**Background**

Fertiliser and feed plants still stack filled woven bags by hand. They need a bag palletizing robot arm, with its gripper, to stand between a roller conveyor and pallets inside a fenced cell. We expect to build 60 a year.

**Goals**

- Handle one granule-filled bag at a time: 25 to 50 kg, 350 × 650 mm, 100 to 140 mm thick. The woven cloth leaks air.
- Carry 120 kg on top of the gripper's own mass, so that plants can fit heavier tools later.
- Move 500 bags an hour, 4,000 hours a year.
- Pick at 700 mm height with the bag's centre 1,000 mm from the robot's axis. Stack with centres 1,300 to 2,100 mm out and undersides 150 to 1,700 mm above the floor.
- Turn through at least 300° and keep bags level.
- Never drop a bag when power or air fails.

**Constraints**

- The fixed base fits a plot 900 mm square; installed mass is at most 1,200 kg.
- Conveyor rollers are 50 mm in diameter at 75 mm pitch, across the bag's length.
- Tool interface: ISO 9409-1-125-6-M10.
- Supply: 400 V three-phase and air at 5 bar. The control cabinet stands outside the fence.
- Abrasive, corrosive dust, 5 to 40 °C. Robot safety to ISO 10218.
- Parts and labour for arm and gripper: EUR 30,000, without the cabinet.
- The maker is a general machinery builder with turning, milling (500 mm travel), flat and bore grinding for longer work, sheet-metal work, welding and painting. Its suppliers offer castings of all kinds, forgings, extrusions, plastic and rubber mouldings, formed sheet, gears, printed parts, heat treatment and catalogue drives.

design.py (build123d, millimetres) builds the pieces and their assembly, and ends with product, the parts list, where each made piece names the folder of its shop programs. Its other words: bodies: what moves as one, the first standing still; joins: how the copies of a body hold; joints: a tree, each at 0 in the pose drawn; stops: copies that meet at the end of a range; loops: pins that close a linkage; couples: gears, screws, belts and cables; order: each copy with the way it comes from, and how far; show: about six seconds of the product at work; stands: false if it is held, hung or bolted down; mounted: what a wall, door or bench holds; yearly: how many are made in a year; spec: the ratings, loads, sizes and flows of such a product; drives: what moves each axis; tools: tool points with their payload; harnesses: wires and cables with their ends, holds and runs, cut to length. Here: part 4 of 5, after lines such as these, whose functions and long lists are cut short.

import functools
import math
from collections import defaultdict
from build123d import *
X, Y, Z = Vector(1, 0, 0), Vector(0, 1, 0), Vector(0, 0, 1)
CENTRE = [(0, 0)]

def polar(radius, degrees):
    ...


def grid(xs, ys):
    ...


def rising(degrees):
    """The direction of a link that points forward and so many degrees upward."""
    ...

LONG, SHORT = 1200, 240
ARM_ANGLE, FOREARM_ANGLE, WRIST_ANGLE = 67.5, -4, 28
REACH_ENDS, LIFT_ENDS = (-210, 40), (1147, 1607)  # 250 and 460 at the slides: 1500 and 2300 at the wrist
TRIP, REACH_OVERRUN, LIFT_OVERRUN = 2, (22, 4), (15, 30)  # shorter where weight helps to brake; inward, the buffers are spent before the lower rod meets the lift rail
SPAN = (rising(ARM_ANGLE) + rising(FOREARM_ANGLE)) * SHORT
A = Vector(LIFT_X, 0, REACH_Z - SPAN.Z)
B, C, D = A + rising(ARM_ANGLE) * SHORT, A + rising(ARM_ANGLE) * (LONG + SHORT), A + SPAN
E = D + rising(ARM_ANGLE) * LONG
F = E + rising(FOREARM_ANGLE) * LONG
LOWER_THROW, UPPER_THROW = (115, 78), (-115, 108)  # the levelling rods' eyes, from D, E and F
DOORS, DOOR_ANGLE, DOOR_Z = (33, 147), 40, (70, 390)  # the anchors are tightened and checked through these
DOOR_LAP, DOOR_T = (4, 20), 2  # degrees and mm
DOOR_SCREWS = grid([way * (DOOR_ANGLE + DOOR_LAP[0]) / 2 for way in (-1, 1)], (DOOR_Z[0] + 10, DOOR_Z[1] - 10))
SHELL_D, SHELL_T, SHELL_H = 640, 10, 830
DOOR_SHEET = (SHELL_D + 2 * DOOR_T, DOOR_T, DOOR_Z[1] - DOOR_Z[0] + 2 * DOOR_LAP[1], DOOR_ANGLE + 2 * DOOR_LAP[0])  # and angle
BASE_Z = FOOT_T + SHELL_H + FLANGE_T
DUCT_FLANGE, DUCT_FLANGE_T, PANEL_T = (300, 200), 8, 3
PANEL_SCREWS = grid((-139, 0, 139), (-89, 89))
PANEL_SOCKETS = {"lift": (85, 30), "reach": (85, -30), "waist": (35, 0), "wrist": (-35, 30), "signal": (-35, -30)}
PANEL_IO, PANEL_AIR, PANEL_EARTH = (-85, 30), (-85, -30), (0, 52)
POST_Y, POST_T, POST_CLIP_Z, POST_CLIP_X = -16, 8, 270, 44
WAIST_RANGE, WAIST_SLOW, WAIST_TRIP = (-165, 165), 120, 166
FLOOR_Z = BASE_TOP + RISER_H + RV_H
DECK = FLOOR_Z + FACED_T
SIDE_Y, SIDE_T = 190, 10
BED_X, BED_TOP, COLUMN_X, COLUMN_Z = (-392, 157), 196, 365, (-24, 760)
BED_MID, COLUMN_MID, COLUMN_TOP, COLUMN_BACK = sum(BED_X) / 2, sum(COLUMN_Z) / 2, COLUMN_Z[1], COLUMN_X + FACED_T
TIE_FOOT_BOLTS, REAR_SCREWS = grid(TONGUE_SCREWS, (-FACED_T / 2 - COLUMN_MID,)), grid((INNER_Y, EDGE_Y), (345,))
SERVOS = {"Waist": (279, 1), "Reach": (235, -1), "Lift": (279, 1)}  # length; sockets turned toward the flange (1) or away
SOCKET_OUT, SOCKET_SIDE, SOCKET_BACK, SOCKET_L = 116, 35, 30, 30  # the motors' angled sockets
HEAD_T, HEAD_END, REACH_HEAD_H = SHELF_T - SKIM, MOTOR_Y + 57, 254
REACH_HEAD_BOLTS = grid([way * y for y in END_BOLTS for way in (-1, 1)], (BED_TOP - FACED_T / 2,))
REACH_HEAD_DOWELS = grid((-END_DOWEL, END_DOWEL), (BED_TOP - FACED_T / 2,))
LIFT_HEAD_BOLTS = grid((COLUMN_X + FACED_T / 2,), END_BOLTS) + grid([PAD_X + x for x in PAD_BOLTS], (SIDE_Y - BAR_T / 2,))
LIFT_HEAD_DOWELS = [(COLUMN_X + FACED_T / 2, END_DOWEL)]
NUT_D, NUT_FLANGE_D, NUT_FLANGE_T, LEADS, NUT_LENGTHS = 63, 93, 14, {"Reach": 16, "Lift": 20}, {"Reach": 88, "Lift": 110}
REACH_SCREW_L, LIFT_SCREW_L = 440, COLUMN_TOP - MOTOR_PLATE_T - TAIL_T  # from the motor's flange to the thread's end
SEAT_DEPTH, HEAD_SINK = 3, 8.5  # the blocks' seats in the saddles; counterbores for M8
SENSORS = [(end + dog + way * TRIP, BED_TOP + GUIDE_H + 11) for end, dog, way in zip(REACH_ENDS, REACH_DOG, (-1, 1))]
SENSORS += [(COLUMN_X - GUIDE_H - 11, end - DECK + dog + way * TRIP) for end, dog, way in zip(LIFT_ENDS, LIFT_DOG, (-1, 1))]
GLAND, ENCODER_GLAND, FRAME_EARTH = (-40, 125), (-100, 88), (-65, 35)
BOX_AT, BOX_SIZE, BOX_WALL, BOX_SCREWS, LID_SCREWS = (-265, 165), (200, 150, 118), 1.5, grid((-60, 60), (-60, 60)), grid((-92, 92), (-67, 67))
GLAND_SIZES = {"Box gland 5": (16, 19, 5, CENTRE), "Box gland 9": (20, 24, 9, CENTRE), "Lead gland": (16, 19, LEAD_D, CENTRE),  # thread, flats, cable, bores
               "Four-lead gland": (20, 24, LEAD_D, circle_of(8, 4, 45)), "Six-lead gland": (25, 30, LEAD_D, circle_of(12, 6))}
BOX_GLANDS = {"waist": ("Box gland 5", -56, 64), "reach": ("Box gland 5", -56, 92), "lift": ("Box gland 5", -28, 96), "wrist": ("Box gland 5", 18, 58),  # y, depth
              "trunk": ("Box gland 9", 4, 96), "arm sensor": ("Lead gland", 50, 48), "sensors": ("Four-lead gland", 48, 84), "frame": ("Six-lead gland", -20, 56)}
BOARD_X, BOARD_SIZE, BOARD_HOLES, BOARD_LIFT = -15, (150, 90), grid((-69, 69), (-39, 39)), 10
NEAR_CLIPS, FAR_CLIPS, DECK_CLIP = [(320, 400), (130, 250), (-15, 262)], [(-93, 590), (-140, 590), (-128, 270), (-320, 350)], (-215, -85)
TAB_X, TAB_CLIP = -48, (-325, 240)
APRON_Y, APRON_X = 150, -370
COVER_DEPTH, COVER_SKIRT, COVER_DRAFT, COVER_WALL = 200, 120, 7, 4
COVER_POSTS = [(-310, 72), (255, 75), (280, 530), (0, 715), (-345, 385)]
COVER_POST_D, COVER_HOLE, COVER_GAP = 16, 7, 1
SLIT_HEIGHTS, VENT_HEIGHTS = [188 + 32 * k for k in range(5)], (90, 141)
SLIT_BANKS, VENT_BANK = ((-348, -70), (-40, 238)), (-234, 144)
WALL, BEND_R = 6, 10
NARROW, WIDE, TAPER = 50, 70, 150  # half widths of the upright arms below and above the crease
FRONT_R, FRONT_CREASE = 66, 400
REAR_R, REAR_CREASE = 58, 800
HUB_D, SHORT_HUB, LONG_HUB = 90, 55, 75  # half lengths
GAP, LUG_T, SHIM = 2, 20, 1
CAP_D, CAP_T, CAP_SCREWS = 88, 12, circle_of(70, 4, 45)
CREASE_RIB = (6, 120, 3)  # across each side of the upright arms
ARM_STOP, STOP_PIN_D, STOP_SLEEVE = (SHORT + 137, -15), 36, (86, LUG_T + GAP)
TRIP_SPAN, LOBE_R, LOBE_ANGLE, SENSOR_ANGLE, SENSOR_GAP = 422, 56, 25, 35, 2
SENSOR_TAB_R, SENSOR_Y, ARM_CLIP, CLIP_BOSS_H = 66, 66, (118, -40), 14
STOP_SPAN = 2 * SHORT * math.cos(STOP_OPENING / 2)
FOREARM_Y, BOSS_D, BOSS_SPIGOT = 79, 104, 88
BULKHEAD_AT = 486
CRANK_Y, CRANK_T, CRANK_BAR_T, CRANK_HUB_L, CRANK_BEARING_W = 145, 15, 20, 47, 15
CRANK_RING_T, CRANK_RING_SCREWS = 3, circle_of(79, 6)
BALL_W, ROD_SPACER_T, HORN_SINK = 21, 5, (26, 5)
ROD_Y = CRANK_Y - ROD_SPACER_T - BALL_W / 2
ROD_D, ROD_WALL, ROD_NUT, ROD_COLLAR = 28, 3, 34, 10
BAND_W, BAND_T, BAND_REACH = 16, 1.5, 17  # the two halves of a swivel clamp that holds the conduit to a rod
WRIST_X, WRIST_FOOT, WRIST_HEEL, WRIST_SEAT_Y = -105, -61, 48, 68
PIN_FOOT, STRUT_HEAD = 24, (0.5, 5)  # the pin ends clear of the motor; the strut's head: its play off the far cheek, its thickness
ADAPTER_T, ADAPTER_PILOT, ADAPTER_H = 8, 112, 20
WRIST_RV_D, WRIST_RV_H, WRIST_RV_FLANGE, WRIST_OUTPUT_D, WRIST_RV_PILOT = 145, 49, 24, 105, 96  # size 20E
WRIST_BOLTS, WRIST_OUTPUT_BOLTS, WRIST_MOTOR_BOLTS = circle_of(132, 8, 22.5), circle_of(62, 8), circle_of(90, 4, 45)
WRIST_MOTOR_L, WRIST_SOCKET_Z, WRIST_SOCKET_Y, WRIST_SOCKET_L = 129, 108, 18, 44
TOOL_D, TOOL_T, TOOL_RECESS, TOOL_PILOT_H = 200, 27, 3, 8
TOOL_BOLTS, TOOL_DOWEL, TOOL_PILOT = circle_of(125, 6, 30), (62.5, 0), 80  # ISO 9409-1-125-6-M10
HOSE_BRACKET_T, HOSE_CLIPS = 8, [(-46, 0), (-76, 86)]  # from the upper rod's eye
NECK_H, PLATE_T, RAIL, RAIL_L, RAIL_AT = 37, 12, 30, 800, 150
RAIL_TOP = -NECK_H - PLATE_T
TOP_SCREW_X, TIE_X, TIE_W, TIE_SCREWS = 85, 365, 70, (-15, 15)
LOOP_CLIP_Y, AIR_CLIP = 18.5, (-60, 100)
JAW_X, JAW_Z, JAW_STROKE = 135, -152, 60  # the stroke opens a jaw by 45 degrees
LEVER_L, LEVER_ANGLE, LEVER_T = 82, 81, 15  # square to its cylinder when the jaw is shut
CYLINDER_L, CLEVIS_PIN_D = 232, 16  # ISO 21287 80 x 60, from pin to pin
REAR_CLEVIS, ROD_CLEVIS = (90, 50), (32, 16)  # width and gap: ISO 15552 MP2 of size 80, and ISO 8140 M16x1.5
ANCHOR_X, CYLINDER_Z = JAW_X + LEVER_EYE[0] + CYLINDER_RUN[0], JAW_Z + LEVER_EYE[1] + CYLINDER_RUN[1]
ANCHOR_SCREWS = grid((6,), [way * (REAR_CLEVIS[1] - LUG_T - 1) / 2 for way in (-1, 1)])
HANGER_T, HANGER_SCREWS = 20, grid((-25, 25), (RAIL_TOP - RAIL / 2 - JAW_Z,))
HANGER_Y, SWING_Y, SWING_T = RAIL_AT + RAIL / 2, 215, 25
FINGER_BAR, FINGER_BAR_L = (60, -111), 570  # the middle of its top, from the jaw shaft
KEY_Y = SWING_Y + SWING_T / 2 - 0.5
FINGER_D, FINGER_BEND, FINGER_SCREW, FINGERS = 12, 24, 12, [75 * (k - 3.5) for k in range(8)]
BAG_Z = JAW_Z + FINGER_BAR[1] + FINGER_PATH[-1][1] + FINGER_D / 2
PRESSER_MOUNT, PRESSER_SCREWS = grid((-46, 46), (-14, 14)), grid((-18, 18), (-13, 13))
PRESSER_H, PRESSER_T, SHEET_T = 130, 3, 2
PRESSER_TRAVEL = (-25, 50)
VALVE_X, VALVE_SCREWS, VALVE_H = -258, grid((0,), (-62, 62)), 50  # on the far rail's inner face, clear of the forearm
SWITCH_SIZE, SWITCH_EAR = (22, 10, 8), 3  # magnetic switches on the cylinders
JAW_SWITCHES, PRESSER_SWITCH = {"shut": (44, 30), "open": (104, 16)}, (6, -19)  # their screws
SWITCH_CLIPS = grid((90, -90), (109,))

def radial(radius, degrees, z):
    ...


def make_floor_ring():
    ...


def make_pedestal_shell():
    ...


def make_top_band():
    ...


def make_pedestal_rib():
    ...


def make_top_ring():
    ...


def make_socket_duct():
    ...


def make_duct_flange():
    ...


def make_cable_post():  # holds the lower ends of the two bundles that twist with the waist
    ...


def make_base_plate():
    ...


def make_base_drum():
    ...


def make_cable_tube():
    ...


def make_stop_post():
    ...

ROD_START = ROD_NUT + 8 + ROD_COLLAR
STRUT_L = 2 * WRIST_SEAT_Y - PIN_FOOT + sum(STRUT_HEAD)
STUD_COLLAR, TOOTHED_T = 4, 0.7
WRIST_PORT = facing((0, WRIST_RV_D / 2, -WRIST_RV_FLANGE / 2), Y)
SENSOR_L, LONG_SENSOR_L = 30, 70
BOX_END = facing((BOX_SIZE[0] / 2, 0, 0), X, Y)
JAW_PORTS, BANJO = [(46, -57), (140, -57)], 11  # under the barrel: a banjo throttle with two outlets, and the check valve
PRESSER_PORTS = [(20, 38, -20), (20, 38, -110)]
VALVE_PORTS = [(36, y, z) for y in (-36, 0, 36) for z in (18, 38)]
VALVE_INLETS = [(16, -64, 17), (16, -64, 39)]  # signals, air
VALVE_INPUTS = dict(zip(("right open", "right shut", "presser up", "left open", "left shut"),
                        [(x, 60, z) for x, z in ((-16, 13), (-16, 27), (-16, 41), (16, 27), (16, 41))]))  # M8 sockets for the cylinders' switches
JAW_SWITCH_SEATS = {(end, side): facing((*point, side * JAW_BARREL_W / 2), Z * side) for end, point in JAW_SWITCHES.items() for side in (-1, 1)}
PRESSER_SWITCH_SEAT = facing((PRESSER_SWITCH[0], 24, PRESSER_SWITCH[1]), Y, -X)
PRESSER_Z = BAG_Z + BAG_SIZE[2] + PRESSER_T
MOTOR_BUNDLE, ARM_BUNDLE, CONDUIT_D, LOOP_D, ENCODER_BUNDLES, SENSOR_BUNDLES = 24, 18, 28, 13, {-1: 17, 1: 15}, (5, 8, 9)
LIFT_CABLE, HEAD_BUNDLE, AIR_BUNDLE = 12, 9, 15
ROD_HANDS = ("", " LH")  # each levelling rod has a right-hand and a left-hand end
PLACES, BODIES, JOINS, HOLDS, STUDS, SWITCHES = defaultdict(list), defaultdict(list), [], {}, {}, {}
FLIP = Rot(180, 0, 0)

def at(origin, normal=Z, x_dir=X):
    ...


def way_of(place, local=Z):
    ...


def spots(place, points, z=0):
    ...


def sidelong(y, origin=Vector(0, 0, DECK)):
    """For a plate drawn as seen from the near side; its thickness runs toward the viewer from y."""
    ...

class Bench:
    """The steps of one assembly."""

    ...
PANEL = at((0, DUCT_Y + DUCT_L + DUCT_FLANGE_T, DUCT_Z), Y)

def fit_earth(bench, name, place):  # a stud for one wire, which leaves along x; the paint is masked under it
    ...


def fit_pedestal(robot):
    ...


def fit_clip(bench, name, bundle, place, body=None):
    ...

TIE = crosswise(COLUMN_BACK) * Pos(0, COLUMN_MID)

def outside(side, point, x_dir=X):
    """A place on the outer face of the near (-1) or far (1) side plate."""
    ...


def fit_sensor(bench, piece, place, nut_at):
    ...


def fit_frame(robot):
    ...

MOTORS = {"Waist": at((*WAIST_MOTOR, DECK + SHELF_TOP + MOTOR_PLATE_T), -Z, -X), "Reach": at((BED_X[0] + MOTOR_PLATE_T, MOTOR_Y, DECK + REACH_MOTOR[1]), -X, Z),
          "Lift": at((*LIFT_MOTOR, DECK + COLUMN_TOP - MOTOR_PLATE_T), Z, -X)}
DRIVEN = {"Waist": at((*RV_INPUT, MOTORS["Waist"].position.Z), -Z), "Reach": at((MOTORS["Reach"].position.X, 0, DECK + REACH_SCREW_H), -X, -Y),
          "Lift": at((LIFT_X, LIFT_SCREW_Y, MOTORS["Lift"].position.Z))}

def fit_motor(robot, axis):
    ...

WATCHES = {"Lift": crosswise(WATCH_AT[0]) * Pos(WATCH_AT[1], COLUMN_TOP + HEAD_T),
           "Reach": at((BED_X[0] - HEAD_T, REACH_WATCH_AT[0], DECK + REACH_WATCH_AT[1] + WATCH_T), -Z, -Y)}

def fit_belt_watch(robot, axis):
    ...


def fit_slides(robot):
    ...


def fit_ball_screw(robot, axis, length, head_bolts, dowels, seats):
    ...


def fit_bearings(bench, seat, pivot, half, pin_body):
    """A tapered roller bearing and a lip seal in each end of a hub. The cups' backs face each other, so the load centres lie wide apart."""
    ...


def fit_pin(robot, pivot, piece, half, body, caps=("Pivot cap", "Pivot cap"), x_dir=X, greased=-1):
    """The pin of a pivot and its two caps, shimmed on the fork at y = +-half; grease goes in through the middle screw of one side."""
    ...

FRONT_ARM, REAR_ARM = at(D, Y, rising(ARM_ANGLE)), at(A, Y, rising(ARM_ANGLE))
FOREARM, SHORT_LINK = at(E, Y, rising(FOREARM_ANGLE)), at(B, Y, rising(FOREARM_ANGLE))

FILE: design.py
def weld_arm(body, place, sides, crease, hubs, fittings):
    """The box is closed first; fittings(arm, plates) adds what only this arm has."""
    arm, name = Bench(body, body), body.capitalize()
    first = arm.put(*sides[0])
    strips = [arm.put(f"{name} face", place, 160, Y, to=first), arm.put(f"{name} back", place, 160, Y, to=first)]
    plates = [first, arm.put(*sides[1], 60, Y, to=strips)]
    for side, plate in zip((-1, 1), plates):
        arm.put("Crease rib", place * at((crease[0] + CREASE_RIB[0] - 1, crease[1], side * WIDE), Z * side), to=plate)
    seats = [arm.put(piece, at(pivot, Y), 160, to=plates) for piece, pivot, _, _ in hubs]
    fittings(arm, plates)
    for seat, (_, *hub_sizes) in zip(seats, hubs):
        fit_bearings(arm, seat, *hub_sizes)
    return arm


def fit_arm_stop(arm, plates):
    place = REAR_ARM * Pos(*ARM_STOP)
    stop = arm.put("Arm stop pin", place, 160, to=plates)
    for side in (-1, 1):
        arm.put("Arm stop sleeve", place * at(Z * side * SHORT_HUB, Z * side), 30, to=stop, by="glue")


def fit_arm_sensor(arm, plates):
    tab = FRONT_ARM * Rot(0, 0, -SENSOR_ANGLE) * at((SENSOR_TAB_R, 0, -NARROW), X, -Y)
    boss, sunk = FRONT_ARM * at((*ARM_CLIP, -NARROW), -Z, -Y), SENSOR_TAB_R - LOBE_R - SENSOR_GAP - 1
    arm.put("Sensor tab", tab, way=-Y, to=plates[0])
    arm.put("Clip boss", boss, to=plates[0])
    fit_sensor(arm, "Arm sensor", tab * Pos(0, SENSOR_Y - NARROW, -sunk), sunk + POST_T)
    fit_clip(arm, "arm clip", SENSOR_BUNDLES[0], boss * Pos(0, 0, CLIP_BOSS_H) * Rot(0, 0, -15))


def fit_arms(robot):
    fork = SHORT_HUB + GAP + LUG_T
    rear = weld_arm("rear arm", REAR_ARM, [("Rear arm near side", REAR_ARM), ("Rear arm far side", REAR_ARM)], (REAR_CREASE, 7),
                    [("Short hub", A, SHORT_HUB, "lift carriage"), ("Short hub", B, SHORT_HUB, "short link"), ("Long hub", C, LONG_HUB, "forearm")], fit_arm_stop)
    robot.take(rear, Z, 900)
    fit_pin(robot, A, "Short pin", fork, "lift carriage")
    for z, name in ((-fork, "near link"), (fork - LUG_T, "far link")):
        link = Bench(name, "short link")
        plate = link.put("Short link", SHORT_LINK * Pos(0, 0, z))
        link.put("Link bush", SHORT_LINK * Pos(SHORT, 0, z), to=plate, by="press")
        for face in (Pos(SHORT, 0, z) * FLIP, Pos(SHORT, 0, z + LUG_T)):
            link.put("Felt ring", SHORT_LINK * face, to=plate, by="glue")
        robot.take(link, -X, 700)
    fit_pin(robot, B, "Short pin", fork, "short link", x_dir=rising(FOREARM_ANGLE))
    front = weld_arm("front arm", FRONT_ARM, [("Front arm side", FRONT_ARM * FLIP), ("Front arm side", FRONT_ARM)], (FRONT_CREASE, 0),
                     [("Root hub", D, SHORT_HUB, "reach carriage"), ("Long hub", E, LONG_HUB, "forearm")], fit_arm_sensor)
    robot.take(front, -X, 500)
    fit_pin(robot, D, "Long pin", fork + GAP + LUG_T, "reach carriage", ("Long cap", "Long cap"))

    forearm = Bench("forearm", "forearm")
    near = forearm.put("Forearm side", FOREARM * Pos(0, 0, -FOREARM_Y - WALL))
    webs = [forearm.put("Bulkhead", FOREARM * at((BULKHEAD_AT, 0, 0), X, Y), 60, Y, to=near)]
    webs.append(forearm.put("Forearm top", FOREARM, 170, to=near))
    webs.append(forearm.put("Forearm bottom", FOREARM, 170, to=[near, webs[1]]))
    far = forearm.put("Forearm side", FOREARM * Pos(0, 0, FOREARM_Y), to=webs[1:])
    for side, plate in ((-1, near), (1, far)):
        for pivot in (C, E, F):
            forearm.put("Forearm boss", at(pivot + Y * side * (LONG_HUB + GAP), Y * side), to=plate)
    robot.take(forearm, Z, 300)
    fit_pin(robot, C, "Long pin", FORK, "forearm", greased=1)
    fit_pin(robot, E, "Long pin", FORK, "forearm", ("Crank journal", "Pivot cap"), greased=1)


FORK = LONG_HUB + GAP + LUG_T
ADAPTER = Pos(F + Vector(WRIST_X, 0, WRIST_FOOT))
WRIST_MOTOR = ADAPTER * at((0, 0, ADAPTER_H), -Z, -X)
TOOL = ADAPTER * Pos(0, 0, -ADAPTER_T - WRIST_RV_H + TOOL_RECESS - TOOL_T) * Rot(0, 0, WRIST_ANGLE)
LOWER, UPPER = (Vector(x, -ROD_Y, z) for x, z in (LOWER_THROW, UPPER_THROW))
HOSE_BRACKET = sidelong(-CRANK_Y, F) * Pos(*UPPER_THROW)


def fit_wrist(robot):
    drive = Bench("wrist drive", "wrist")
    drive.unit(WRIST_MOTOR, 60, ("Wrist motor", None), ("Wrist rotor", "wrist rotor"))
    drive.put("Wrist key", WRIST_MOTOR * Pos(6, 0, 22), 50, -X, "wrist rotor")
    drive.put("Wrist reducer input", WRIST_MOTOR, body="wrist rotor")
    drive.screws(6, 16, [WRIST_MOTOR * Pos(0, 0, 39.5)], "ISO10642", "wrist rotor")
    wrist = Bench("wrist", "wrist")
    bracket = wrist.put("Wrist bracket", Pos(F))
    rod_pin = sidelong(-WRIST_SEAT_Y, F) * Pos(*UPPER_THROW)
    wrist.put("Wrist rod pin", rod_pin, to=bracket, by="press")
    fit_bearings(wrist, bracket, F, LONG_HUB, "forearm")
    wrist.put("Motor adapter", ADAPTER, way=-Z)
    case = ADAPTER * Pos(0, 0, -ADAPTER_T)
    wrist.step([wrist.copy("Wrist reducer case", case), wrist.copy("Wrist reducer output", case * Rot(0, 0, WRIST_ANGLE), "gripper")], -Z, 40)
    wrist.screws(6, 45, spots(case * FLIP, WRIST_BOLTS, WRIST_RV_FLANGE))
    wrist.put("Grease nipple", case * WRIST_PORT.location, 20)
    wrist.put("Tool flange", TOOL, way=-Z, body="gripper")
    wrist.screws(8, 20, spots(TOOL * FLIP, WRIST_OUTPUT_BOLTS, -TOOL_PILOT_H - HEAD_SINK), body="gripper")
    wrist.put("Dowel", TOOL * Pos(*TOOL_DOWEL, 1 - NECK_H), way=-Z, body="gripper", to="Tool flange-1", by="press")
    wrist.take(drive, Z, 230)
    wrist.screws(5, 16, spots(ADAPTER, WRIST_MOTOR_BOLTS, ADAPTER_H + 8), then=lambda bolt: [Z * 150])
    strut = rod_pin * FLIP * Pos(0, 0, PIN_FOOT)
    wrist.put("Wrist strut", strut, 130)
    wrist.screws(16, 140, [strut * Pos(0, 0, STRUT_L)])
    robot.take(wrist, -X, 200)
    fit_pin(robot, F, "Long pin", FORK, "forearm", greased=1)


# The conduit's clamps: how far along the rod, how far round it from the outside, and the swivel's angle
ROD_CLAMPS = {"lower rod": {"lower clamp 1": (600, -12, 0), "lower clamp 2": (880, 5, 15)}, "upper rod": {"upper clamp": (560, 63, -40)}}


def fit_levelling(robot):
    """Each rod is a turnbuckle: its tube is turned in place until the flange is level, and then the two nuts and the conduit's clamps are tightened."""
    for body, ends, way in (("lower rod", [(D + LOWER, "reach carriage"), (E + LOWER, "crank")], [Z * 100, Y * -20, Z * 1200]),
                            ("upper rod", [(E + UPPER, "crank"), (F + UPPER, "wrist")], [Y * -100])):
        rod, along = Bench(body, body), (ends[1][0] - ends[0][0]).normalized()
        tube = rod.put("Rod tube", at(ends[0][0] + along * ROD_START, along, Y))
        for (eye, _), inward, hand in zip(ends, (along, -along), ROD_HANDS):
            rod.put(f"Rod plug{hand}", at(eye + inward * ROD_START, inward, Y), way=-inward, to=tube)
        for name, (station, around, swivel) in ROD_CLAMPS[body].items():
            band = at(ends[0][0] + along * station, along, -Y) * Rot(0, 0, around)
            loop_band = band * Pos(2 * BAND_REACH, 0) * Rot(swivel, 0, 0) * Rot(0, 0, 180)
            halves = [rod.copy("Rod band", band), rod.copy("Conduit band", loop_band)]
            rod.step(halves, along, LONG - station)
            JOINS.append([halves[0], tube, "clamp"])
            HOLDS[name] = {"by": halves[1], "at": list(loop_band.position), "along": list(way_of(loop_band))}
        for (eye, carrier), inward, hand in zip(ends, (along, -along), ROD_HANDS):
            rod.put(f"Rod nut{hand}", at(eye + inward * ROD_NUT, inward, inward.cross(Y)), way=-inward)
            rod.unit(at(eye, Y, inward), 60, (f"Rod end{hand}", None), (f"Rod end ball{hand}", carrier), way=-inward)
        robot.take(rod, way)

    crank, inner = Bench("crank", "crank"), FORK + SHIM + CAP_T + 3
    plate = crank.put("Crank plate", sidelong(-CRANK_Y, E))
    crank.put("Crank bar", sidelong(-CRANK_Y - CRANK_T, E), to=plate)
    seat = crank.put("Crank hub", sidelong(-inner - CRANK_HUB_L / 2, E), 80, to=plate)
    crank.put("Crank spacer", sidelong(-inner - CRANK_BEARING_W, E), body="forearm")
    for place in (sidelong(-inner - CRANK_BEARING_W, E) * FLIP, sidelong(-inner - CRANK_HUB_L + CRANK_BEARING_W, E)):
        outer, _ = crank.unit(place, 40, ("Crank bearing outer", None), ("Crank bearing inner", "forearm"))
        JOINS.append([outer, seat, "press"])
    crank.put("Crank ring", sidelong(-inner - CRANK_HUB_L, E))
    crank.screws(5, 10, spots(sidelong(-inner - CRANK_HUB_L, E), CRANK_RING_SCREWS, CRANK_RING_T), "ISO7380")
    robot.take(crank, -Y, 80)
    robot.put("Crank lid", sidelong(-inner - CRANK_HUB_L, E), body="forearm")
    robot.screws(12, 100, [sidelong(-inner - CRANK_HUB_L - 8, E)], body="forearm")
    crank_grip = CRANK_T + CRANK_BAR_T
    for eye, body, grip, way, side in ((D + LOWER, "reach carriage", CRANK_T - HORN_SINK[1], X, Y), (E + LOWER, "crank", crank_grip, Z, -Y), (E + UPPER, "crank", crank_grip, Z, -Y)):
        seat, free = at(eye + side * BALL_W / 2, side), at(eye - side * BALL_W / 2, -side)
        robot.put("Rod spacer", seat, 100, way, body)
        robot.put("Washer M12", free, 100, way, body)
        robot.put("Stop nut", free * Pos(0, 0, 2.5), 100, Z, body)
        robot.put(f"Shoulder screw {grip + ROD_SPACER_T + BALL_W - 1}", seat * Pos(0, 0, ROD_SPACER_T + grip), grip + 55, body=body)
    robot.put("Rod spacer", sidelong(-BALL_W / 2, F + UPPER), body="wrist")
    robot.put("Hose bracket", HOSE_BRACKET, body="wrist")
    robot.put("Washer M12", HOSE_BRACKET * Pos(0, 0, HOSE_BRACKET_T), body="wrist")
    robot.put("Stop nut", HOSE_BRACKET * Pos(0, 0, HOSE_BRACKET_T + 2.5), body="wrist")
    for name, bundle, point, angle in zip(("wrist clip", "loop clip"), (CONDUIT_D, LOOP_D), HOSE_CLIPS, (95, 165)):
        fit_clip(robot, name, bundle, HOSE_BRACKET * Pos(*point, HOSE_BRACKET_T) * Rot(0, 0, angle), "wrist")


JAWS = {"right": TOOL, "left": TOOL * Rot(0, 0, 180)}
CYLINDERS = {side: half * at((ANCHOR_X, 0, CYLINDER_Z), Y, rising(90 - LEVER_ANGLE)) for side, half in JAWS.items()}
PRESSER, VALVES = TOOL * Pos(0, 0, RAIL_TOP), TOOL * at((VALVE_X, RAIL_AT - RAIL / 2, RAIL_TOP - RAIL / 2), -Y, -Z)


def fit_switch(bench, name, place):
    SWITCHES[name] = bench.put("Cylinder switch", place, 20), place
    bench.screws(4, 8, [place * Pos(0, 0, SWITCH_EAR)], "ISO7380")


def fit_jaw(gripper, side):
    half, body = JAWS[side], f"{side} jaw"
    pivot, out, along = half * Pos(JAW_X, 0, JAW_Z), way_of(half, X), way_of(half, Y)
    jaw, axis = Bench(body, body), pivot * at((0, 0, 0), -Y)
    shaft = jaw.put("Jaw shaft", axis)
    jaw.put("Jaw lever", axis * Pos(0, 0, -LEVER_T / 2), 260, to=shaft)
    ends = [pivot * at((0, 0, 0), Y * way, X * -way) for way in (-1, 1)]
    for way, end in zip((-1, 1), ends):
        hanger = Bench(f"{side} hanger {'near' if way < 0 else 'far'}", "gripper")
        seat = hanger.put("Jaw hanger", end * Pos(0, 0, HANGER_Y + HANGER_T) * Rot(0, 180, 0))
        outer, _ = hanger.unit(end * Pos(0, 0, HANGER_Y), 30, ("Ball bearing outer", None), ("Ball bearing inner", body), way=along * -way)
        JOINS.append([outer, seat, "press"])
        jaw.take(hanger, along * way, 90)
        jaw.put("Jaw spacer", end * Pos(0, 0, HANGER_Y + 15), 70)
        jaw.put("Jaw key", axis * Pos(8.5, 0, -way * KEY_Y), 50, out)
        jaw.put("Swing arm", axis * Pos(0, 0, -way * (SWING_Y + SWING_T / 2) - SWING_T / 2), way=along * way)
        jaw.put("End washer", end * Pos(0, 0, SWING_Y + SWING_T))
        jaw.screws(8, 16, [end * Pos(0, 0, SWING_Y + SWING_T + 4)], "ISO7380")
    comb, bar = Bench(f"{side} fingers", body), pivot * Pos(FINGER_BAR[0], 0, FINGER_BAR[1])
    comb.put("Finger bar", bar)
    comb.step([comb.copy("Finger", place) for place in spots(bar, grid((0,), FINGERS))], -Z, 40)
    comb.put("Jaw plate", bar * Pos(-RAIL / 2, 0, 0), 160, -out)
    comb.screws(5, 30, spots(bar * at((-RAIL / 2 - SHEET_T, 0, -FINGER_SCREW), -X, Y), grid(FINGERS, (0,))), "ISO7380")
    jaw.take(comb, -Z, 80)
    jaw.screws(10, 50, spots(bar * FLIP, grid((0,), (-SWING_Y - SWING_T / 2, SWING_Y + SWING_T / 2)), RAIL))
    gripper.take(jaw, -Z, 300)
    for end in ends:
        gripper.screws(8, 40, spots(end, HANGER_SCREWS, HANGER_Y + HANGER_T))
    cylinder, drive = CYLINDERS[side], Bench(f"{side} cylinder", f"{side} cylinder")
    drive.unit(cylinder, 60, ("Jaw cylinder", None), ("Jaw piston", f"{side} piston"))
    drive.put("Check valve", cylinder, 30, way_of(cylinder, -Y))
    for state in JAW_SWITCHES:
        fit_switch(drive, f"{side} {state}", cylinder * JAW_SWITCH_SEATS[state, 1 if side == "right" else -1].location)
    gripper.take(drive, [out * 300])
    tie = Bench(f"{side} tie", "gripper")
    tie.put("End tie", half * Pos(TIE_X, 0, RAIL_TOP))
    for _, y in ANCHOR_SCREWS:
        tie.put("Cylinder anchor", half * at((ANCHOR_X, y + LUG_T / 2, CYLINDER_Z), -Y), way=-Z)
    tie.screws(10, 35, spots(half * Pos(ANCHOR_X, 0), ANCHOR_SCREWS, -NECK_H), "ISO10642")
    gripper.take(tie, out, 120)
    gripper.screws(8, 30, spots(half * Pos(TIE_X, 0), grid(TIE_SCREWS, (-RAIL_AT, RAIL_AT)), -NECK_H), "ISO10642")
    for piece, x, (width, _), carrier, way in (("Anchor pin", 0, REAR_CLEVIS, f"{side} cylinder", -1), ("Clevis pin", CYLINDER_L, ROD_CLEVIS, f"{side} piston", 1)):
        eye = cylinder * Pos(x, 0) * (Rot(0, 180, 0) if side == "left" else Pos())
        gripper.put(piece, eye * Pos(0, 0, -width / 2), width + 10, way_of(eye, -Z), carrier)
        gripper.put("E-clip", eye * Pos(0, 0, width / 2 + 0.4) * Rot(0, 0, -90 * way), 40, way_of(eye, Y * way), carrier)


def fit_gripper(robot):
    gripper = Bench("gripper", "gripper")
    gripper.put("Gripper plate", PRESSER)
    for y in (-RAIL_AT, RAIL_AT):
        gripper.put("Cross rail", PRESSER * Pos(0, y, -RAIL / 2), way=-Z)
    gripper.screws(8, 30, spots(TOOL, grid((-TOP_SCREW_X, TOP_SCREW_X), (-RAIL_AT, RAIL_AT)), -NECK_H))
    presser = Bench("presser", "gripper")
    presser.unit(PRESSER, 60, ("Presser cylinder", None), ("Presser piston", "presser"))
    fit_switch(presser, "presser up", PRESSER * PRESSER_SWITCH_SEAT.location)
    gripper.take(presser, -Z, 60)
    gripper.screws(6, 20, spots(TOOL, PRESSER_MOUNT, -NECK_H), "ISO10642")
    gripper.put("Valve block", VALVES, way=-Z)
    gripper.screws(6, 16, spots(VALVES, VALVE_SCREWS, 6), "ISO7380", then=lambda seat: [way_of(seat) * VALVE_H, Z * -80])
    fit_clip(gripper, "air clip", AIR_BUNDLE, PRESSER * at((*AIR_CLIP, 0), -Z, -Y))
    for k, point in enumerate(SWITCH_CLIPS, 1):
        fit_clip(gripper, f"switch clip {k}", SENSOR_BUNDLES[1], PRESSER * at((*point, 0), -Z, Y))
    for side in JAWS:
        fit_jaw(gripper, side)
    fit_clip(gripper, "gripper clip", LOOP_D, JAWS["left"] * at((TIE_X + TIE_W / 2, LOOP_CLIP_Y, RAIL_TOP + PLATE_T / 2), X, -Y))
    gripper.put("Gripper neck", TOOL)
    robot.take(gripper, -Z, 80)
    aside = lambda bolt: way_of(TOOL, Y) * math.copysign(500, (bolt.position - TOOL.position).dot(way_of(TOOL, Y)))
    robot.screws(10, 65, spots(PRESSER * FLIP, TOOL_BOLTS), body="gripper", then=lambda bolt: [Z * -20, aside(bolt)])
    plate = TOOL * Pos(0, 0, PRESSER_Z - PRESSER_T)
    robot.put("Presser plate", plate, way=[Z * -25, way_of(TOOL, Y) * -600], body="presser")
    robot.screws(6, 12, spots(plate * FLIP, PRESSER_SCREWS), "ISO7380", "presser")


BOX = outside(-1, BOX_AT)  # the paint is masked under it
BOARD = BOX * Pos(BOARD_X, 0, BOX_WALL + BOARD_LIFT)


def fit_gland(bench, name, piece, m, place, wall, way, bores=CENTRE):
    gland = bench.put(piece, place, 30)
    bench.put(f"Panel nut M{m}", place * Pos(0, 0, -wall) * FLIP, way=way)
    for k, bore in enumerate(spots(place, bores, 2.5), 1):
        HOLDS[f"{name} {k}" if len(bores) > 1 else name] = {"by": gland, "at": list(bore.position), "along": list(way_of(place))}


def fit_electrics(robot):
    fit_earth(robot, "frame", outside(1, FRAME_EARTH, Z))
    for side, gland, name in ((-1, "Arm gland", "near gland"), (1, "Motor gland", "far gland")):
        way = [Y * side * -120, Z * 750]
        fit_gland(robot, gland.lower(), gland, 40, outside(side, GLAND), SIDE_T, way)
        fit_gland(robot, name, f"Encoder gland {ENCODER_BUNDLES[side]}", 32, outside(side, ENCODER_GLAND), SIDE_T, way)
    for point in SENSORS:
        fit_sensor(robot, "Overtravel sensor", outside(-1, point) * Pos(0, 0, -SIDE_T), SIDE_T)
    for k, (bundle, point, way) in enumerate(zip(SENSOR_BUNDLES, NEAR_CLIPS, (-X, -Z, Z)), 1):
        fit_clip(robot, f"near clip {k}", bundle, outside(-1, point, way))
    for k, (bundle, point, way) in enumerate(zip((LIFT_CABLE, HEAD_BUNDLE, LIFT_CABLE, SENSOR_BUNDLES[1]), FAR_CLIPS, (X, X, X, Z)), 1):
        fit_clip(robot, f"far clip {k}", bundle, outside(1, point, way))
    fit_clip(robot, "tab", CONDUIT_D, at((TAB_X + POST_T, TAB_CLIP[0], DECK + TAB_CLIP[1]), X, Y))
    box = Bench("junction box", "frame")
    box.put("Junction box", BOX)
    for name, (piece, *point) in BOX_GLANDS.items():
        m, _, _, bores = GLAND_SIZES[piece]
        fit_gland(box, f"{name} gland", piece, m, BOX * BOX_END.location * Pos(*point), BOX_WALL, [X * -40, Y * -150], bores)
    robot.take(box, -Y, 220)
    robot.screws(6, 10, spots(BOX, BOX_SCREWS, BOX_WALL), "ISO7380")
    robot.many("Board pillar", spots(BOARD, BOARD_HOLES, -BOARD_LIFT), 10)
    robot.put("Junction board", BOARD, 200)
    robot.screws(4, 8, spots(BOARD, BOARD_HOLES, 1.6), "ISO7380")

def fit_covers(robot):
    """The slot in which the arms swing stays open: links, slides and belts are guarded by the cell's interlocked fence."""
    panel = Bench("connector plate", "base")
    panel.put("Connector plate", PANEL)
    *powers, signal = PANEL_SOCKETS.values()
    for piece, m, points in (("Panel socket", 25, powers), ("Signal socket", 25, [signal]), ("Valve socket", 16, [PANEL_IO]), ("Air inlet", 16, [PANEL_AIR])):
        panel.many(piece, spots(PANEL, points, PANEL_T), 20)
        panel.many(f"Panel nut M{m}", [place * FLIP for place in spots(PANEL, points)], 20)
    fit_earth(panel, "plate", PANEL * at((*PANEL_EARTH, 0), -Z, -X))
    panel.put("Earth nut", PANEL * Pos(*PANEL_EARTH, PANEL_T), 20)
    robot.take(panel, Y, 40)
    robot.screws(6, 10, spots(PANEL, PANEL_SCREWS, PANEL_T), "ISO7380", "base")
    for angle in DOORS:
        robot.put("Pedestal door", Pos(0, 0, DOOR_Z[0] - DOOR_LAP[1]) * Rot(0, 0, angle - DOOR_SHEET[3] / 2), way=Vector(polar(1, angle)), body="base")
        seats = [radial(SHELL_D / 2 + DOOR_T, angle + turn, z).location for turn, z in DOOR_SCREWS]
        robot.many("Toothed washer", seats, 10, "base")
        robot.screws(6, 12, [seat * Pos(0, 0, TOOTHED_T) for seat in seats], "ISO7380", "base")

    robot.put("Box lid", BOX * Pos(0, 0, BOX_SIZE[2]), 100)
    robot.screws(4, 8, spots(BOX, LID_SCREWS, BOX_SIZE[2] + SHEET_T), "ISO7380")
    robot.put("Front apron", Pos(0, 0, DECK), 150, -X)
    for place in (Pos(BED_X[0] - HEAD_T / 2, 0, DECK + REACH_HEAD_H + SHEET_T), Pos(APRON_X, 0, FLOOR_Z - SHEET_T) * FLIP):
        robot.screws(6, 10, spots(place, grid((0,), (-APRON_Y, APRON_Y))), "ISO7380")
    robot.put("Rear panel", Pos(COLUMN_BACK, 0, DECK), 380, X)
    robot.screws(10, 16, spots(TIE, REAR_SCREWS, SHEET_T), "ISO7380")
    for side, piece in ((-1, "Near cover"), (1, "Far cover")):
        cover = Bench(piece.lower(), "frame")
        shell = cover.put(piece, outside(side, (0, 0)) * Pos(0, 0, COVER_GAP))
        grille = outside(side, (sum(VENT_BANK) / 2, sum(VENT_HEIGHTS) / 2)) * Pos(0, 0, COVER_GAP + COVER_DEPTH - COVER_WALL) * FLIP
        cover.put("Vent grille", grille, 220, to=shell, by="glue")
        robot.take(cover, Y * side, 220)
        seats = [outside(side, point) * Pos(0, 0, COVER_GAP + COVER_DEPTH) for point in COVER_POSTS]
        robot.many("Cover washer", seats, 10)
        robot.screws(6, 16, [seat * Pos(0, 0, 1.6) for seat in seats], "ISO7380")


ROBOT = Bench("robot", "base")
fit_pedestal(ROBOT)
ROBOT.body = "frame"
fit_frame(ROBOT)
fit_electrics(ROBOT)
fit_slides(ROBOT)
fit_arms(ROBOT)
fit_ball_screw(ROBOT, "Reach", REACH_SCREW_L, REACH_HEAD_BOLTS, REACH_HEAD_DOWELS, ["Rail bed-2", "Rail bed-1"])
fit_ball_screw(ROBOT, "Lift", LIFT_SCREW_L, LIFT_HEAD_BOLTS, LIFT_HEAD_DOWELS, ["Column-1"])
for axis in ("Lift", "Reach", "Waist"):
    fit_motor(ROBOT, axis)
for axis in WATCHES:
    fit_belt_watch(ROBOT, axis)
fit_wrist(ROBOT)
fit_levelling(ROBOT)
fit_gripper(ROBOT)
fit_covers(ROBOT)
ROBOT.put("Bag", TOOL * Pos(0, 0, BAG_Z), 700, way_of(TOOL, -Y), "bag")


# ======== Motion

def joint(name, kind, on, moves, origin, axis, travel=None, **more):
    return {"name": name, "type": kind, "on": on, "moves": moves, "at": list(origin), "axis": list(axis), **({"range": list(travel)} if travel else {}), **more}


def loop(first, second, origin, axis=Y):
    return {"between": [first, second], "at": list(origin), "axis": list(axis)}


# The slides run from buffer to buffer, but not both at once: the arm stop cuts off both far corners, and at the drawn reach it ends the lift's rise.
# The controller also cuts off the near bottom corner, and keeps the tool that is fitted off forearm and housing
REACH_RANGE = (round(D.X - REACH_ENDS[1] - REACH_OVERRUN[1], 2), round(D.X - REACH_ENDS[0] + REACH_OVERRUN[0], 2))  # outward
LIFT_RANGE = (round(A.Z - LIFT_ENDS[1] - LIFT_OVERRUN[1], 2), round(math.sqrt(STOP_SPAN ** 2 - SPAN.X ** 2) - SPAN.Z, 2))  # the carriage goes down as the wrist goes up
JOINTS = [
    joint("waist", "hinge", "base", "frame", Z * FLOOR_Z, Z, WAIST_RANGE),
    joint("reach", "slide", "frame", "reach carriage", D, -X, REACH_RANGE, after={"lift": -120}),
    joint("lift", "slide", "frame", "lift carriage", A, -Z, LIFT_RANGE),
    joint("pivot D", "hinge", "reach carriage", "front arm", D, Y),
    joint("pivot A", "hinge", "lift carriage", "rear arm", A, Y),
    joint("pivot B", "hinge", "rear arm", "short link", B, Y),
    joint("pivot E", "hinge", "front arm", "forearm", E, Y),
    joint("pivot F", "hinge", "forearm", "wrist", F, Y),
    joint("crank", "hinge", "forearm", "crank", E - Y * CRANK_Y, Y),
    joint("lower rod", "hinge", "reach carriage", "lower rod", D + LOWER, Y),
    joint("upper rod", "hinge", "crank", "upper rod", E + UPPER, Y),
    joint("wrist", "hinge", "wrist", "gripper", TOOL.position + Z * TOOL_T, Z, (-165 - WRIST_ANGLE, 165 - WRIST_ANGLE)),
    joint("wrist rotor", "hinge", "wrist", "wrist rotor", WRIST_MOTOR.position, Z),
    joint("presser", "slide", "gripper", "presser", PRESSER.position, Z, PRESSER_TRAVEL),
    joint("bag", "slide", "gripper", "bag", TOOL.position + Z * BAG_Z, -Z, (0, 150), loose=True,
          after={"right jaw drive": JAW_STROKE, "left jaw drive": JAW_STROKE}),
]
LOOPS = [loop("rear arm", "forearm", C), loop("short link", "reach carriage", D), loop("lower rod", "crank", E + LOWER), loop("upper rod", "wrist", F + UPPER)]
STOPS = [{"joint": "lift", "at": LIFT_RANGE[1], "between": ["Arm stop sleeve-1", "Short link-1"]}, {"joint": "lift", "at": LIFT_RANGE[0], "between": ["Lift saddle-1", "Buffer-7"]},
         {"joint": "reach", "at": REACH_RANGE[0], "between": ["Reach nut bracket-1", "Buffer-3"]}, {"joint": "reach", "at": REACH_RANGE[1], "between": ["Buffer-5", "Reach head-1"]},
         *[{"joint": "presser", "at": end, "between": ["Presser piston-1", "Presser cylinder-1"]} for end in PRESSER_TRAVEL]]
COUPLES = [
    {"follows": "waist input", "drive": "waist", "ratio": 106, "between": ["Waist reducer input-1", "Waist reducer case-1"], "unit": True},
    {"follows": "reach screw", "drive": "reach", "ratio": -360 / LEADS["Reach"], "between": ["Reach screw-1", "Reach ball nut-1"], "unit": True},
    {"follows": "lift screw", "drive": "lift", "ratio": 360 / LEADS["Lift"], "between": ["Lift screw-1", "Lift ball nut-1"], "unit": True},
    {"follows": "wrist rotor", "drive": "wrist", "ratio": 57, "between": ["Wrist reducer input-1", "Wrist reducer output-1"], "unit": True},
]
for k, (axis, driven, pulley) in enumerate((("Lift", "lift screw", "Screw pulley-2"), ("Reach", "reach screw", "Screw pulley-1"), ("Waist", "waist input", "Waist pulley-1")), 1):
    rotor, out = f"{axis.lower()} rotor", way_of(MOTORS[axis])
    JOINTS += [joint(driven, "hinge", "frame", driven, DRIVEN[axis].position, out), joint(rotor, "hinge", "frame", rotor, MOTORS[axis].position, out)]
    COUPLES += [{"follows": rotor, "drive": driven, "between": [f"Motor pulley-{k}", pulley], "belt": f"{axis} belt-{n + 1}"} for n in range(len(PLACES[f"{axis} belt"]))]
for k, (side, half) in enumerate(JAWS.items(), 1):
    cylinder, along = CYLINDERS[side], way_of(half, -Y)
    JOINTS += [joint(f"{side} jaw", "hinge", "gripper", f"{side} jaw", (half * Pos(JAW_X, 0, JAW_Z)).position, along),
               joint(f"{side} cylinder", "hinge", "gripper", f"{side} cylinder", cylinder.position, along),
               joint(f"{side} jaw drive", "slide", f"{side} cylinder", f"{side} piston", (cylinder * Pos(80, 0)).position, way_of(cylinder, X), (0, JAW_STROKE))]
    LOOPS.append(loop(f"{side} piston", f"{side} jaw", (cylinder * Pos(CYLINDER_L, 0)).position, along))
    STOPS += [{"joint": f"{side} jaw drive", "at": end, "between": [f"Jaw piston-{k}", f"Jaw cylinder-{k}"]} for end in (0, JAW_STROKE)]

# Waist: 28.6 N m x 106 x 0.8. Slides: torque x 2 x 2 pi / lead x 0.9. Wrist: 2.39 N m x 57 x 0.8. Cylinders pulling at 5 bar.
# Top speeds use the motors up to 3000 rpm. The brakes sit on the motors; either of a slide's two belts alone holds the loaded arm,
# with 0.8 kN at most, and a sensor on each stops the robot when it is gone.
DRIVES = [
    {"joint": "waist", "by": ["Waist motor-1", "Waist rotor-1"], "rated": 2420, "peak": 6000, "speed": 150, "brake": True},
    {"joint": "reach", "by": ["Reach motor-1", "Reach rotor-1"], "rated": 13500, "peak": 33000, "speed": 330, "brake": True},
    {"joint": "lift", "by": ["Lift motor-1", "Lift rotor-1"], "rated": 16100, "peak": 36000, "speed": 350, "brake": True},
    {"joint": "wrist", "by": ["Wrist motor-1", "Wrist rotor-1"], "rated": 108, "peak": 300, "speed": 300, "brake": True},
    {"joint": "right jaw drive", "by": ["Jaw cylinder-1", "Jaw piston-1"], "rated": 2120, "peak": 2350, "speed": 200},
    {"joint": "left jaw drive", "by": ["Jaw cylinder-2", "Jaw piston-2"], "rated": 2120, "peak": 2350, "speed": 200},
    {"joint": "presser", "by": ["Presser cylinder-1", "Presser piston-1"], "rated": 325, "peak": 400, "speed": 300},
]

SHOW = [
    {"move": {"waist": -75, "reach": -40, "lift": -215, "wrist": -28}, "seconds": 1.3},
    {"move": {"waist": -45, "reach": -60, "lift": -20, "wrist": 10}, "seconds": 1.0},
    {"move": {"waist": 15, "reach": 40, "lift": -240, "wrist": 62}, "seconds": 1.4},
    {"move": {"right jaw drive": JAW_STROKE, "left jaw drive": JAW_STROKE}, "seconds": 0.5},
    {"move": {"bag": 150, "presser": PRESSER_TRAVEL[1]}, "seconds": 0.6},
    {"move": {"bag": 0, "lift": -270}, "seconds": 0.5},
    {"move": {"right jaw drive": 0, "left jaw drive": 0, "presser": 0}, "seconds": 0.6},
    {"move": {"waist": 0, "reach": 0, "lift": 0, "wrist": 0}, "seconds": 1.4},
]


# ======== Wiring and air
#
# The cabinet (left out) feeds the connector plate. Its stop buttons and gate switches take the torque off all four drives, drop the brakes
# and open the gripper's dump valve. It holds the breakers, and its drives guard the motors against overload.
#   Earth: a core in each motor cable; 4 mm2 from the cabinet to the stud on the pedestal's shell, and from the pedestal to the turning frame,
#     the base plate and the connector plate; toothed washers bond the doors
#   400 V 3~ from the servo drives: lift and waist 12 A, reach 7.5 A (harness Motors); wrist 2.2 A (harness Arm)
#   24 V 1 A for each of the four brakes, from the drives' brake outputs, in the motor cables
#   24 V 0.4 A for the junction board, fused there, in the signal cable; it feeds the sensors of slides, waist, arm stop and belts
#   5 V 0.5 A from the board's converter and 3.6 V from its cell for the four encoders; their data pairs go on to the drives,
#     and each screen is carried on through an EMC gland of its own and the junction box's steel wall
#   24 V 0.3 A from the I/O board for the gripper's valves, its pressure switch and five cylinder switches, in the valve cable; air at 5 bar beside it.
#     Without current the jaws' valves stay as they are and the gripper is vented, but for the air that holds the bag, which a button on each check valve lets out

def end(copy, by, place, local=(0, 0, 0), out=Z, **more):
    return {"on": copy, "by": by, "at": list((place * Pos(local)).position), "out": list(way_of(place, out)), **more}


def panel_end(copy, by, point, **more):
    return end(copy, by, PANEL, (*point, PANEL_T - 12), -Z, **more)


def socket_end(name, pins):
    socket = "Signal socket-1" if name == "signal" else f"Panel socket-{list(PANEL_SOCKETS).index(name) + 1}"
    return panel_end(socket, f"M23 {pins}", PANEL_SOCKETS[name], keyed=f"insert coded for {name}")


def servo_end(axis, by, side):
    length, way = SERVOS[axis]
    return end(f"{axis} motor-1", by, MOTORS[axis], (SOCKET_OUT, side * SOCKET_SIDE, SOCKET_BACK - length + way * SOCKET_L), Z * way, keyed="by the lead's length")


def board_end(ref):
    return {"board": "Junction board-1", "ref": ref, "keyed": f"sleeve marked {ref}", "fitted_in_place": True}


def tie_hold(copy, place, along):
    return {"tie": copy, "at": list(place), "along": list(along)}


def harness(name, ends, runs, cables, after, **more):
    """Takes the holds that its runs name."""
    plain = lambda stops: [stop if isinstance(stop, (str, int)) else list(stop) for stop in stops]
    runs = [{**run, "via": plain(run["via"])} if isinstance(run, dict) else {"via": plain(run)} for run in runs]
    holds = {stop: HOLDS[stop] for run in runs for stop in run["via"] if isinstance(stop, str) and stop in HOLDS}
    return {"name": name, "ends": ends, "holds": holds, "runs": runs, "cables": cables, "after": after, **more}


def cable(kind, start, finish, nets, colours, amps, **more):
    cores = [[net, str(pin), str(pin), colour, load] for pin, (net, colour, load) in enumerate(zip(nets, colours, amps), 1)]
    return {"kind": kind, "from": start, "to": finish, "cores": cores, **more}


def motor_cable(axis, size, amps):
    """In the order of a 5 + PE power insert, whose third contact is the leading earth."""
    nets = [f"{axis.upper()}_{wire}" for wire in ("U", "V", "PE", "BRAKE_24V", "BRAKE_0V", "W")]
    return cable(f"6x{size} screened torsion robot cable", f"{axis} in", axis, nets, ("brown", "black", "green-yellow", "red", "blue", "grey"), (amps, amps, 0, 1, 1, amps))


def encoder_nets(axis):
    return ["+5V", "GND", f"{axis.upper()}_DP", f"{axis.upper()}_DN", "VBAT", "GND"]


def encoder_cable(axis):
    return cable("6x0.14 screened twisted-pair robot cable", ENCODER_PLUGS[axis], f"{axis} encoder", encoder_nets(axis),
                 ("red", "black", "blue", "violet", "orange", "brown"), (0.12, 0.12, 0.02, 0.02, 0.001, 0.001))


def sensor_lead(name):
    plug, _, supply, signal = SENSOR_PLUGS[name]
    return cable("3x0.25 robot cable" if name == "arm sensor" else "3x0.25 cable", plug, name, (supply, signal, "GND"), ("brown", "black", "blue"), (0.04, 0.02, 0.02))


def sensor_ends(*names):
    ends = {}
    for name in names:
        plug, (piece, k), *_ = SENSOR_PLUGS[name]
        tail = (0, 0, LONG_SENSOR_L if piece == "Waist sensor" else SENSOR_L)
        ends |= {name: end(f"{piece}-{k}", "lead", PLACES[piece][k - 1], tail), plug: board_end(plug)}
    return ends


def hose(start, finish, outside_d=6):
    return {"kind": f"black PU hose {outside_d}x{outside_d - 2}", "d": outside_d, "from": start, "to": finish}


def on_front_arm(*point):
    return (FRONT_ARM * Pos(*point)).position


def on_tool(*point):
    return (TOOL * Pos(*point)).position


def air_ends(name, valve, carriers, place, ports, out):
    """Ports A and B of one of the three valves, and those of its cylinder."""
    ends = {f"{name} valve {way}": end("Valve block-1", "fitting", VALVES, VALVE_PORTS[2 * valve + k], X) for k, way in enumerate("AB")}
    return ends | {f"{name} {way}": end(carrier, "fitting", place, point, out) for way, carrier, point in zip("AB", carriers, ports)}


def pilot_harness(side, k, way):
    """From the second outlet of a jaw's opening port to its check valve."""
    ends = {f"{side} pilot {name}": end(carrier, "fitting", CYLINDERS[side], (*point, way * BANJO), Z * way)
            for name, carrier, point in zip("AB", (f"Jaw cylinder-{k}", f"Check valve-{k}"), JAW_PORTS)}
    return harness(f"{side.capitalize()} jaw pilot", ends, [[f"{side} pilot A", 135, f"{side} pilot B"]], [hose(*ends)], WIRED)


def switch_harness(title, names, runs):
    """From cylinder switches to their sockets on the valve block."""
    ends, cables = {}, []
    for name in names:
        copy, place = SWITCHES[name]
        ends[name] = end(copy, "lead", place, (SWITCH_SIZE[0] + SWITCH_SIZE[1] / 2, 0, SWITCH_SIZE[2] / 2), X)
        ends[f"{name} input"] = end("Valve block-1", "M8 4", VALVES, VALVE_INPUTS[name], Y, keyed=f"sleeve marked {name}")
        cables.append({"kind": "3x0.25 cable", "from": name, "to": f"{name} input",
                       "cores": [["IO_24V", "1", "1", "brown", 0.02], [net_of(name), "2", "4", "black", 0.01], ["IO_0V", "3", "3", "blue", 0.01]]})
    return harness(title, ends, runs, cables, WIRED)


def net_of(name):
    return name.upper().replace(" ", "_")


def earth_ends(*names):
    return {f"{name} earth": end(STUDS[name][0], "ring M6", STUDS[name][1], (0, 0, STUD_COLLAR), X, row=list(way_of(STUDS[name][1]))) for name in names}


def earth_wire(start, finish):
    return [["PE", f"{start} earth.1", f"{finish} earth.1", "4 mm2 green-yellow flex"]]


def earth_strap(start, finish, *way):
    return harness(f"{finish.capitalize()} earth", earth_ends(start, finish), [[f"{start} earth", *way, f"{finish} earth"]], [], WIRED, wires=earth_wire(start, finish))


ENCODER_PLUGS = {"waist": "J2", "reach": "J3", "lift": "J4", "wrist": "J5"}
SENSOR_PLUGS = {  # plug, copy, supply and output; the sensors of one line lie in series, and each of the waist's has a line of its own
    "sensor 1": ("J6", ("Overtravel sensor", 1), "+24V_F", "OUT_OK"), "sensor 2": ("J7", ("Overtravel sensor", 2), "OUT_OK", "REACH_OK"),
    "sensor 3": ("J8", ("Overtravel sensor", 3), "+24V_F", "UP_OK"), "sensor 4": ("J9", ("Overtravel sensor", 4), "UP_OK", "LIMIT_2"),
    "arm sensor": ("J10", ("Arm sensor", 1), "REACH_OK", "LIMIT_1"),
    "waist sensor 1": ("J11", ("Waist sensor", 1), "+24V_F", "LIMIT_3"), "waist sensor 2": ("J12", ("Waist sensor", 2), "+24V_F", "LIMIT_4"),
    "belt sensor 1": ("J13", ("Belt sensor", 1), "+24V_F", "LIFT_BELT_OK"), "belt sensor 2": ("J14", ("Belt sensor", 2), "LIFT_BELT_OK", "LIMIT_5"),
    "belt sensor 3": ("J15", ("Belt sensor", 3), "+24V_F", "REACH_BELT_OK"), "belt sensor 4": ("J16", ("Belt sensor", 4), "REACH_BELT_OK", "LIMIT_6")}
SLIDE_SENSORS, FRAME_SENSORS = list(SENSOR_PLUGS)[:4], list(SENSOR_PLUGS)[5:]
VALVE_NETS = ["IO_24V", "IO_0V", "AIR_ON", "JAWS_OPEN", "JAWS_SHUT", "PRESSER_DOWN", "AIR_OK", *map(net_of, VALVE_INPUTS)]
VALVE_COLOURS = ["brown", "blue", "white", "green", "pink", "yellow", "black", "grey", "red", "violet", "grey-pink", "red-blue"]
SIGNAL_NETS = ["+24V", *[f"{axis.upper()}_DP" for axis in ENCODER_PLUGS], "LIMIT_1", "LIMIT_3", "LIMIT_5",
               "GND", *[f"{axis.upper()}_DN" for axis in ENCODER_PLUGS], "LIMIT_2", "LIMIT_4", "LIMIT_6"]
SIGNAL_COLOURS = ["red", "white", "green", "grey", "violet", "orange", "white-green", "red-blue",
                  "blue", "brown", "yellow", "pink", "black", "grey-pink", "brown-green", "white-blue"]
LOWER_ROD, UPPER_ROD = rising(ARM_ANGLE), rising(FOREARM_ANGLE)
HOLDS["lead tie"] = tie_hold("Rod tube-1", D + LOWER + LOWER_ROD * 125 + rising(ARM_ANGLE - 90) * 16.5, LOWER_ROD)
HOLDS["lower tie"] = tie_hold("Rod tube-1", D + LOWER + LOWER_ROD * 260 + Vector(-19, -21, -8), LOWER_ROD)  # the arm sensor's lead joins the conduit here
HOLDS["upper tie"] = tie_hold("Rod tube-2", E + UPPER + UPPER_ROD * 800 + Vector(0, -6, 29), (rising(-2) - Y * 0.4).normalized())
HOLDS["jaw tie"] = tie_hold("Cross rail-2", on_tool(190, RAIL_AT - RAIL / 2 - 6, RAIL_TOP - RAIL / 2), way_of(TOOL, X))
HOLDS["sensor fork"] = {"at": list((BOX * BOX_END.location * Pos(*BOX_GLANDS["sensors"][1:], 52)).position), "along": list(X)}
WIRED = "Presser plate-1"
LEFT_AIR = air_ends("left", 0, ("Jaw cylinder-2", "Check valve-2"), CYLINDERS["left"], [(*port, -BANJO) for port in JAW_PORTS], -Z)
RIGHT_AIR = air_ends("right", 1, ("Jaw cylinder-1", "Check valve-1"), CYLINDERS["right"], [(*port, BANJO) for port in JAW_PORTS], Z)
PRESSER_AIR = air_ends("presser", 2, ["Presser cylinder-1"] * 2, PRESSER, PRESSER_PORTS, Y)

HARNESSES = [
    harness("Motors", {**{f"{axis.lower()} in": socket_end(axis.lower(), 6) for axis in SERVOS}, **{axis.lower(): servo_end(axis, "M23 6", 1) for axis in SERVOS},
                       **earth_ends("pedestal", "frame")},
            [["lift in", 440, "motor post"], ["reach in", 420, "motor post"], ["waist in", 420, "motor post"], ["pedestal earth", 260, "motor post"],
             ["motor post", 1120, (60, -15, 600), (18, -4, BASE_Z), (15, -8, DECK + 20), (5, 30, DECK + 98), (-25, 105, DECK + 124), "motor gland"],
             ["motor gland", 120, "frame earth"], ["motor gland", 210, "waist"], ["motor gland", 330, (-40, 325, DECK + 205), (-37, 330, DECK + 280), "reach"],
             ["motor gland", 575, (-46, 275, DECK + 138), (-62, 312, DECK + 215), (-70, 292, DECK + 335), "far clip 1", 270, (-6, 236, DECK + 700), "lift"]],
            [motor_cable("lift", 2.5, 12), motor_cable("reach", 1.5, 7.5), motor_cable("waist", 2.5, 12)], WIRED,
            wires=earth_wire("pedestal", "frame")),
    earth_strap("post", "plate", 520, (-125, 60, 110), (-80, 290, 85)), earth_strap("ring", "base", 125),
    harness("Encoders", {name: value for axis in SERVOS for name, value in (
                (f"{axis.lower()} encoder", servo_end(axis, "M17 6", -1)), (ENCODER_PLUGS[axis.lower()], board_end(ENCODER_PLUGS[axis.lower()])))}
            | sensor_ends(*FRAME_SENSORS),
            [["J2", 120, "waist gland", 105, "near gland"], ["J3", 160, "reach gland", 130, "near gland"], ["J4", 185, "lift gland", 145, "near gland"],
             ["J11", 122, "frame gland 2", 125, "near gland"], ["J12", 138, "frame gland 3", 120, "near gland"], ["J13", 140, "frame gland 1", 125, "near gland"],
             ["J14", 155, "frame gland 4", 115, "near gland"], ["J15", 170, "frame gland 6", 120, "near gland"], ["J16", 185, "frame gland 5", 115, "near gland"],
             {"via": ["near gland", 420, "far gland"], "cover": "ties"}, ["near gland", 130, "waist sensor 1"], ["near gland", 200, "deck clip", 115, "waist sensor 2"],
             ["far clip 3", 260, (-170, 212, DECK + 335), "far clip 4", 175, (-395, 235, DECK + 365), "belt sensor 3"], ["far clip 4", 185, (-415, 215, DECK + 360), "belt sensor 4"],
             ["far gland", 240, (-75, 255, DECK + 180), "waist encoder"], ["far gland", 325, (-98, 250, DECK + 160), (-72, 260, DECK + 300), "reach encoder"],
             {"via": ["far gland", 235, (-112, 255, DECK + 135), "far clip 3"], "cover": "ties"}, ["far clip 3", 326, "far clip 2", 360, (-35, 275, DECK + 690), "lift encoder"],
             ["far clip 2", 335, (-40, 215, DECK + 730), "belt sensor 1"], ["far clip 2", 355, (-40, 230, DECK + 740), "belt sensor 2"]],
            [encoder_cable(axis.lower()) for axis in SERVOS] + [sensor_lead(name) for name in FRAME_SENSORS], WIRED),
    harness("Arm", {"wrist in": socket_end("wrist", 6), "signal in": socket_end("signal", 16), "valve in": panel_end("Valve socket-1", "M12 12", PANEL_IO),
                    "air in": panel_end("Air inlet-1", "fitting", PANEL_AIR), "J1": board_end("J1"), "J5": board_end("J5"), **sensor_ends("arm sensor"),
                    "wrist": end("Wrist motor-1", "M17 6", WRIST_MOTOR, (WRIST_SOCKET_L, WRIST_SOCKET_Y, -WRIST_SOCKET_Z), X),
                    "wrist encoder": end("Wrist motor-1", "M12 8", WRIST_MOTOR, (WRIST_SOCKET_L, -WRIST_SOCKET_Y, -WRIST_SOCKET_Z), X),
                    "valves": end("Valve block-1", "M12 12", VALVES, VALVE_INLETS[0], -Y), "air": end("Valve block-1", "fitting", VALVES, VALVE_INLETS[1], -Y)},
            [["wrist in", 435, "arm post"], ["signal in", 410, "arm post"], ["valve in", 450, "arm post"], ["air in", 450, "arm post"],
             ["arm post", 1120, (-60, 15, 600), (-19, 4, BASE_Z), (-17, 8, DECK + 20), (-18, -30, DECK + 98), (-34, -105, DECK + 122), "arm gland"],
             ["arm gland", 185, "trunk gland", 135, "J1"], ["arm gland", 175, "tab"], ["J5", 120, "wrist gland", 180, "tab"],
             ["J10", 105, "arm sensor gland", 175, "tab"],
             ["arm sensor", 53, "arm clip", 350, on_front_arm(235, 30, -105), "lead tie", 285, on_front_arm(110, 95, -135), on_front_arm(170, 75, -145), "lower tie"],
             {"via": ["tab", 625, (-15, -245, DECK + 450), "lower tie", 342, "lower clamp 1", 283, "lower clamp 2",
                      1090, (-560, -250, 2400), (-780, -360, 2445), (-1000, -330, 2505), "upper clamp", 253, "upper tie",
                      485, (-1712, -215, 2630), "wrist clip"], "cover": "conduit 21"},
             ["wrist clip", 280, "wrist"], ["wrist clip", 220, "wrist encoder"], ["wrist clip", 98, "loop clip"],
             # so that it follows the wrist's whole turn
             ["loop clip", 840, (-2080, -200, 2790), (-2235, -230, 2620), "gripper clip"], ["gripper clip", 170, "valves"], ["gripper clip", 170, "air"]],
            [motor_cable("wrist", 0.5, 2.2), encoder_cable("wrist"), sensor_lead("arm sensor"), hose("air in", "air", 8),
             cable("16x0.25 screened twisted-pair robot cable", "signal in", "J1", SIGNAL_NETS, SIGNAL_COLOURS, [0.4 if net in ("+24V", "GND") else 0.02 for net in SIGNAL_NETS]),
             cable("12x0.14 robot cable", "valve in", "valves", VALVE_NETS, VALVE_COLOURS, [0.13, 0.26, 0.05, 0.09, 0.09, 0.05] + [0.01] * 6)], WIRED),
    harness("Slide sensors", sensor_ends(*SLIDE_SENSORS),
            [["sensor 4", 245, (312, -226, DECK + 530), "near clip 1", 305, (270, -206, DECK + 265), "near clip 2", 170, (50, -210, DECK + 283), "near clip 3", 155, "sensor fork"],
             ["sensor 3", 270, (240, -228, DECK + 215), "near clip 2"], ["sensor 2", 170, (65, -255, DECK + 285), "near clip 3"], ["sensor 1", 235, (-120, -270, DECK + 265), "sensor fork"],
             *[["sensor fork", 50, f"sensors gland {k}", length, f"J{5 + k}"] for k, length in enumerate((190, 170, 150, 135), 1)]],
            [sensor_lead(name) for name in SLIDE_SENSORS], WIRED),
    harness("Gripper air", RIGHT_AIR | PRESSER_AIR,
            [["presser valve A", 212, "air clip", 105, "presser A"], ["presser valve B", 208, "air clip", 165, "presser B"], ["right valve A", 245, "air clip"],
             ["right valve B", 245, "air clip", 265, "jaw tie", 175, "right B"], ["jaw tie", 235, "right A"]],
            [hose(f"{name} valve {way}", f"{name} {way}") for name in ("presser", "right") for way in "AB"], WIRED),
    *[harness(f"Left jaw air {way}", {name: LEFT_AIR[name] for name in (f"left valve {way}", f"left {way}")}, [[f"left valve {way}", length, f"left {way}"]],
              [hose(f"left valve {way}", f"left {way}")], WIRED) for way, length in zip("AB", (145, 135))],
    pilot_harness("right", 1, -1), pilot_harness("left", 2, 1),
    switch_harness("Right jaw switches", ("right shut", "right open"), [["right shut", 250, "switch clip 1", 182, "switch clip 2", 85, "right shut input"],
                                                                       ["right open", 195, "switch clip 1"], ["switch clip 2", 85, "right open input"]]),
    *[switch_harness(f"{name.capitalize()} switch", [name], [[name, length, f"{name} input"]]) for name, length in (("left shut", 205), ("left open", 160), ("presser up", 175))],
]


def copies(piece, shape):
    return [place * shape for place in PLACES[piece]]


if __name__ == "__main__":
    assembly = Compound(children=[
        *copies("Floor ring", make_floor_ring()),  # Floor ring
        *copies("Cable post", make_cable_post()),  # Cable post
        *copies("Pedestal shell", make_pedestal_shell()),  # Pedestal shell
        *copies("Socket duct", make_socket_duct()),  # Socket duct
        *copies("Duct flange", make_duct_flange()),  # Duct flange
        *copies("Pedestal rib", make_pedestal_rib()),  # Pedestal rib
        *copies("Top band", make_top_band()),  # Top band
        *copies("Top ring", make_top_ring()),  # Top ring
        *copies("Base plate", make_base_plate()),  # Base plate
        *copies("Cable tube", make_cable_tube()),  # Cable tube
        *copies("Stop post", make_stop_post()),  # Stop post
        *copies("Base drum", make_base_drum()),  # Base drum
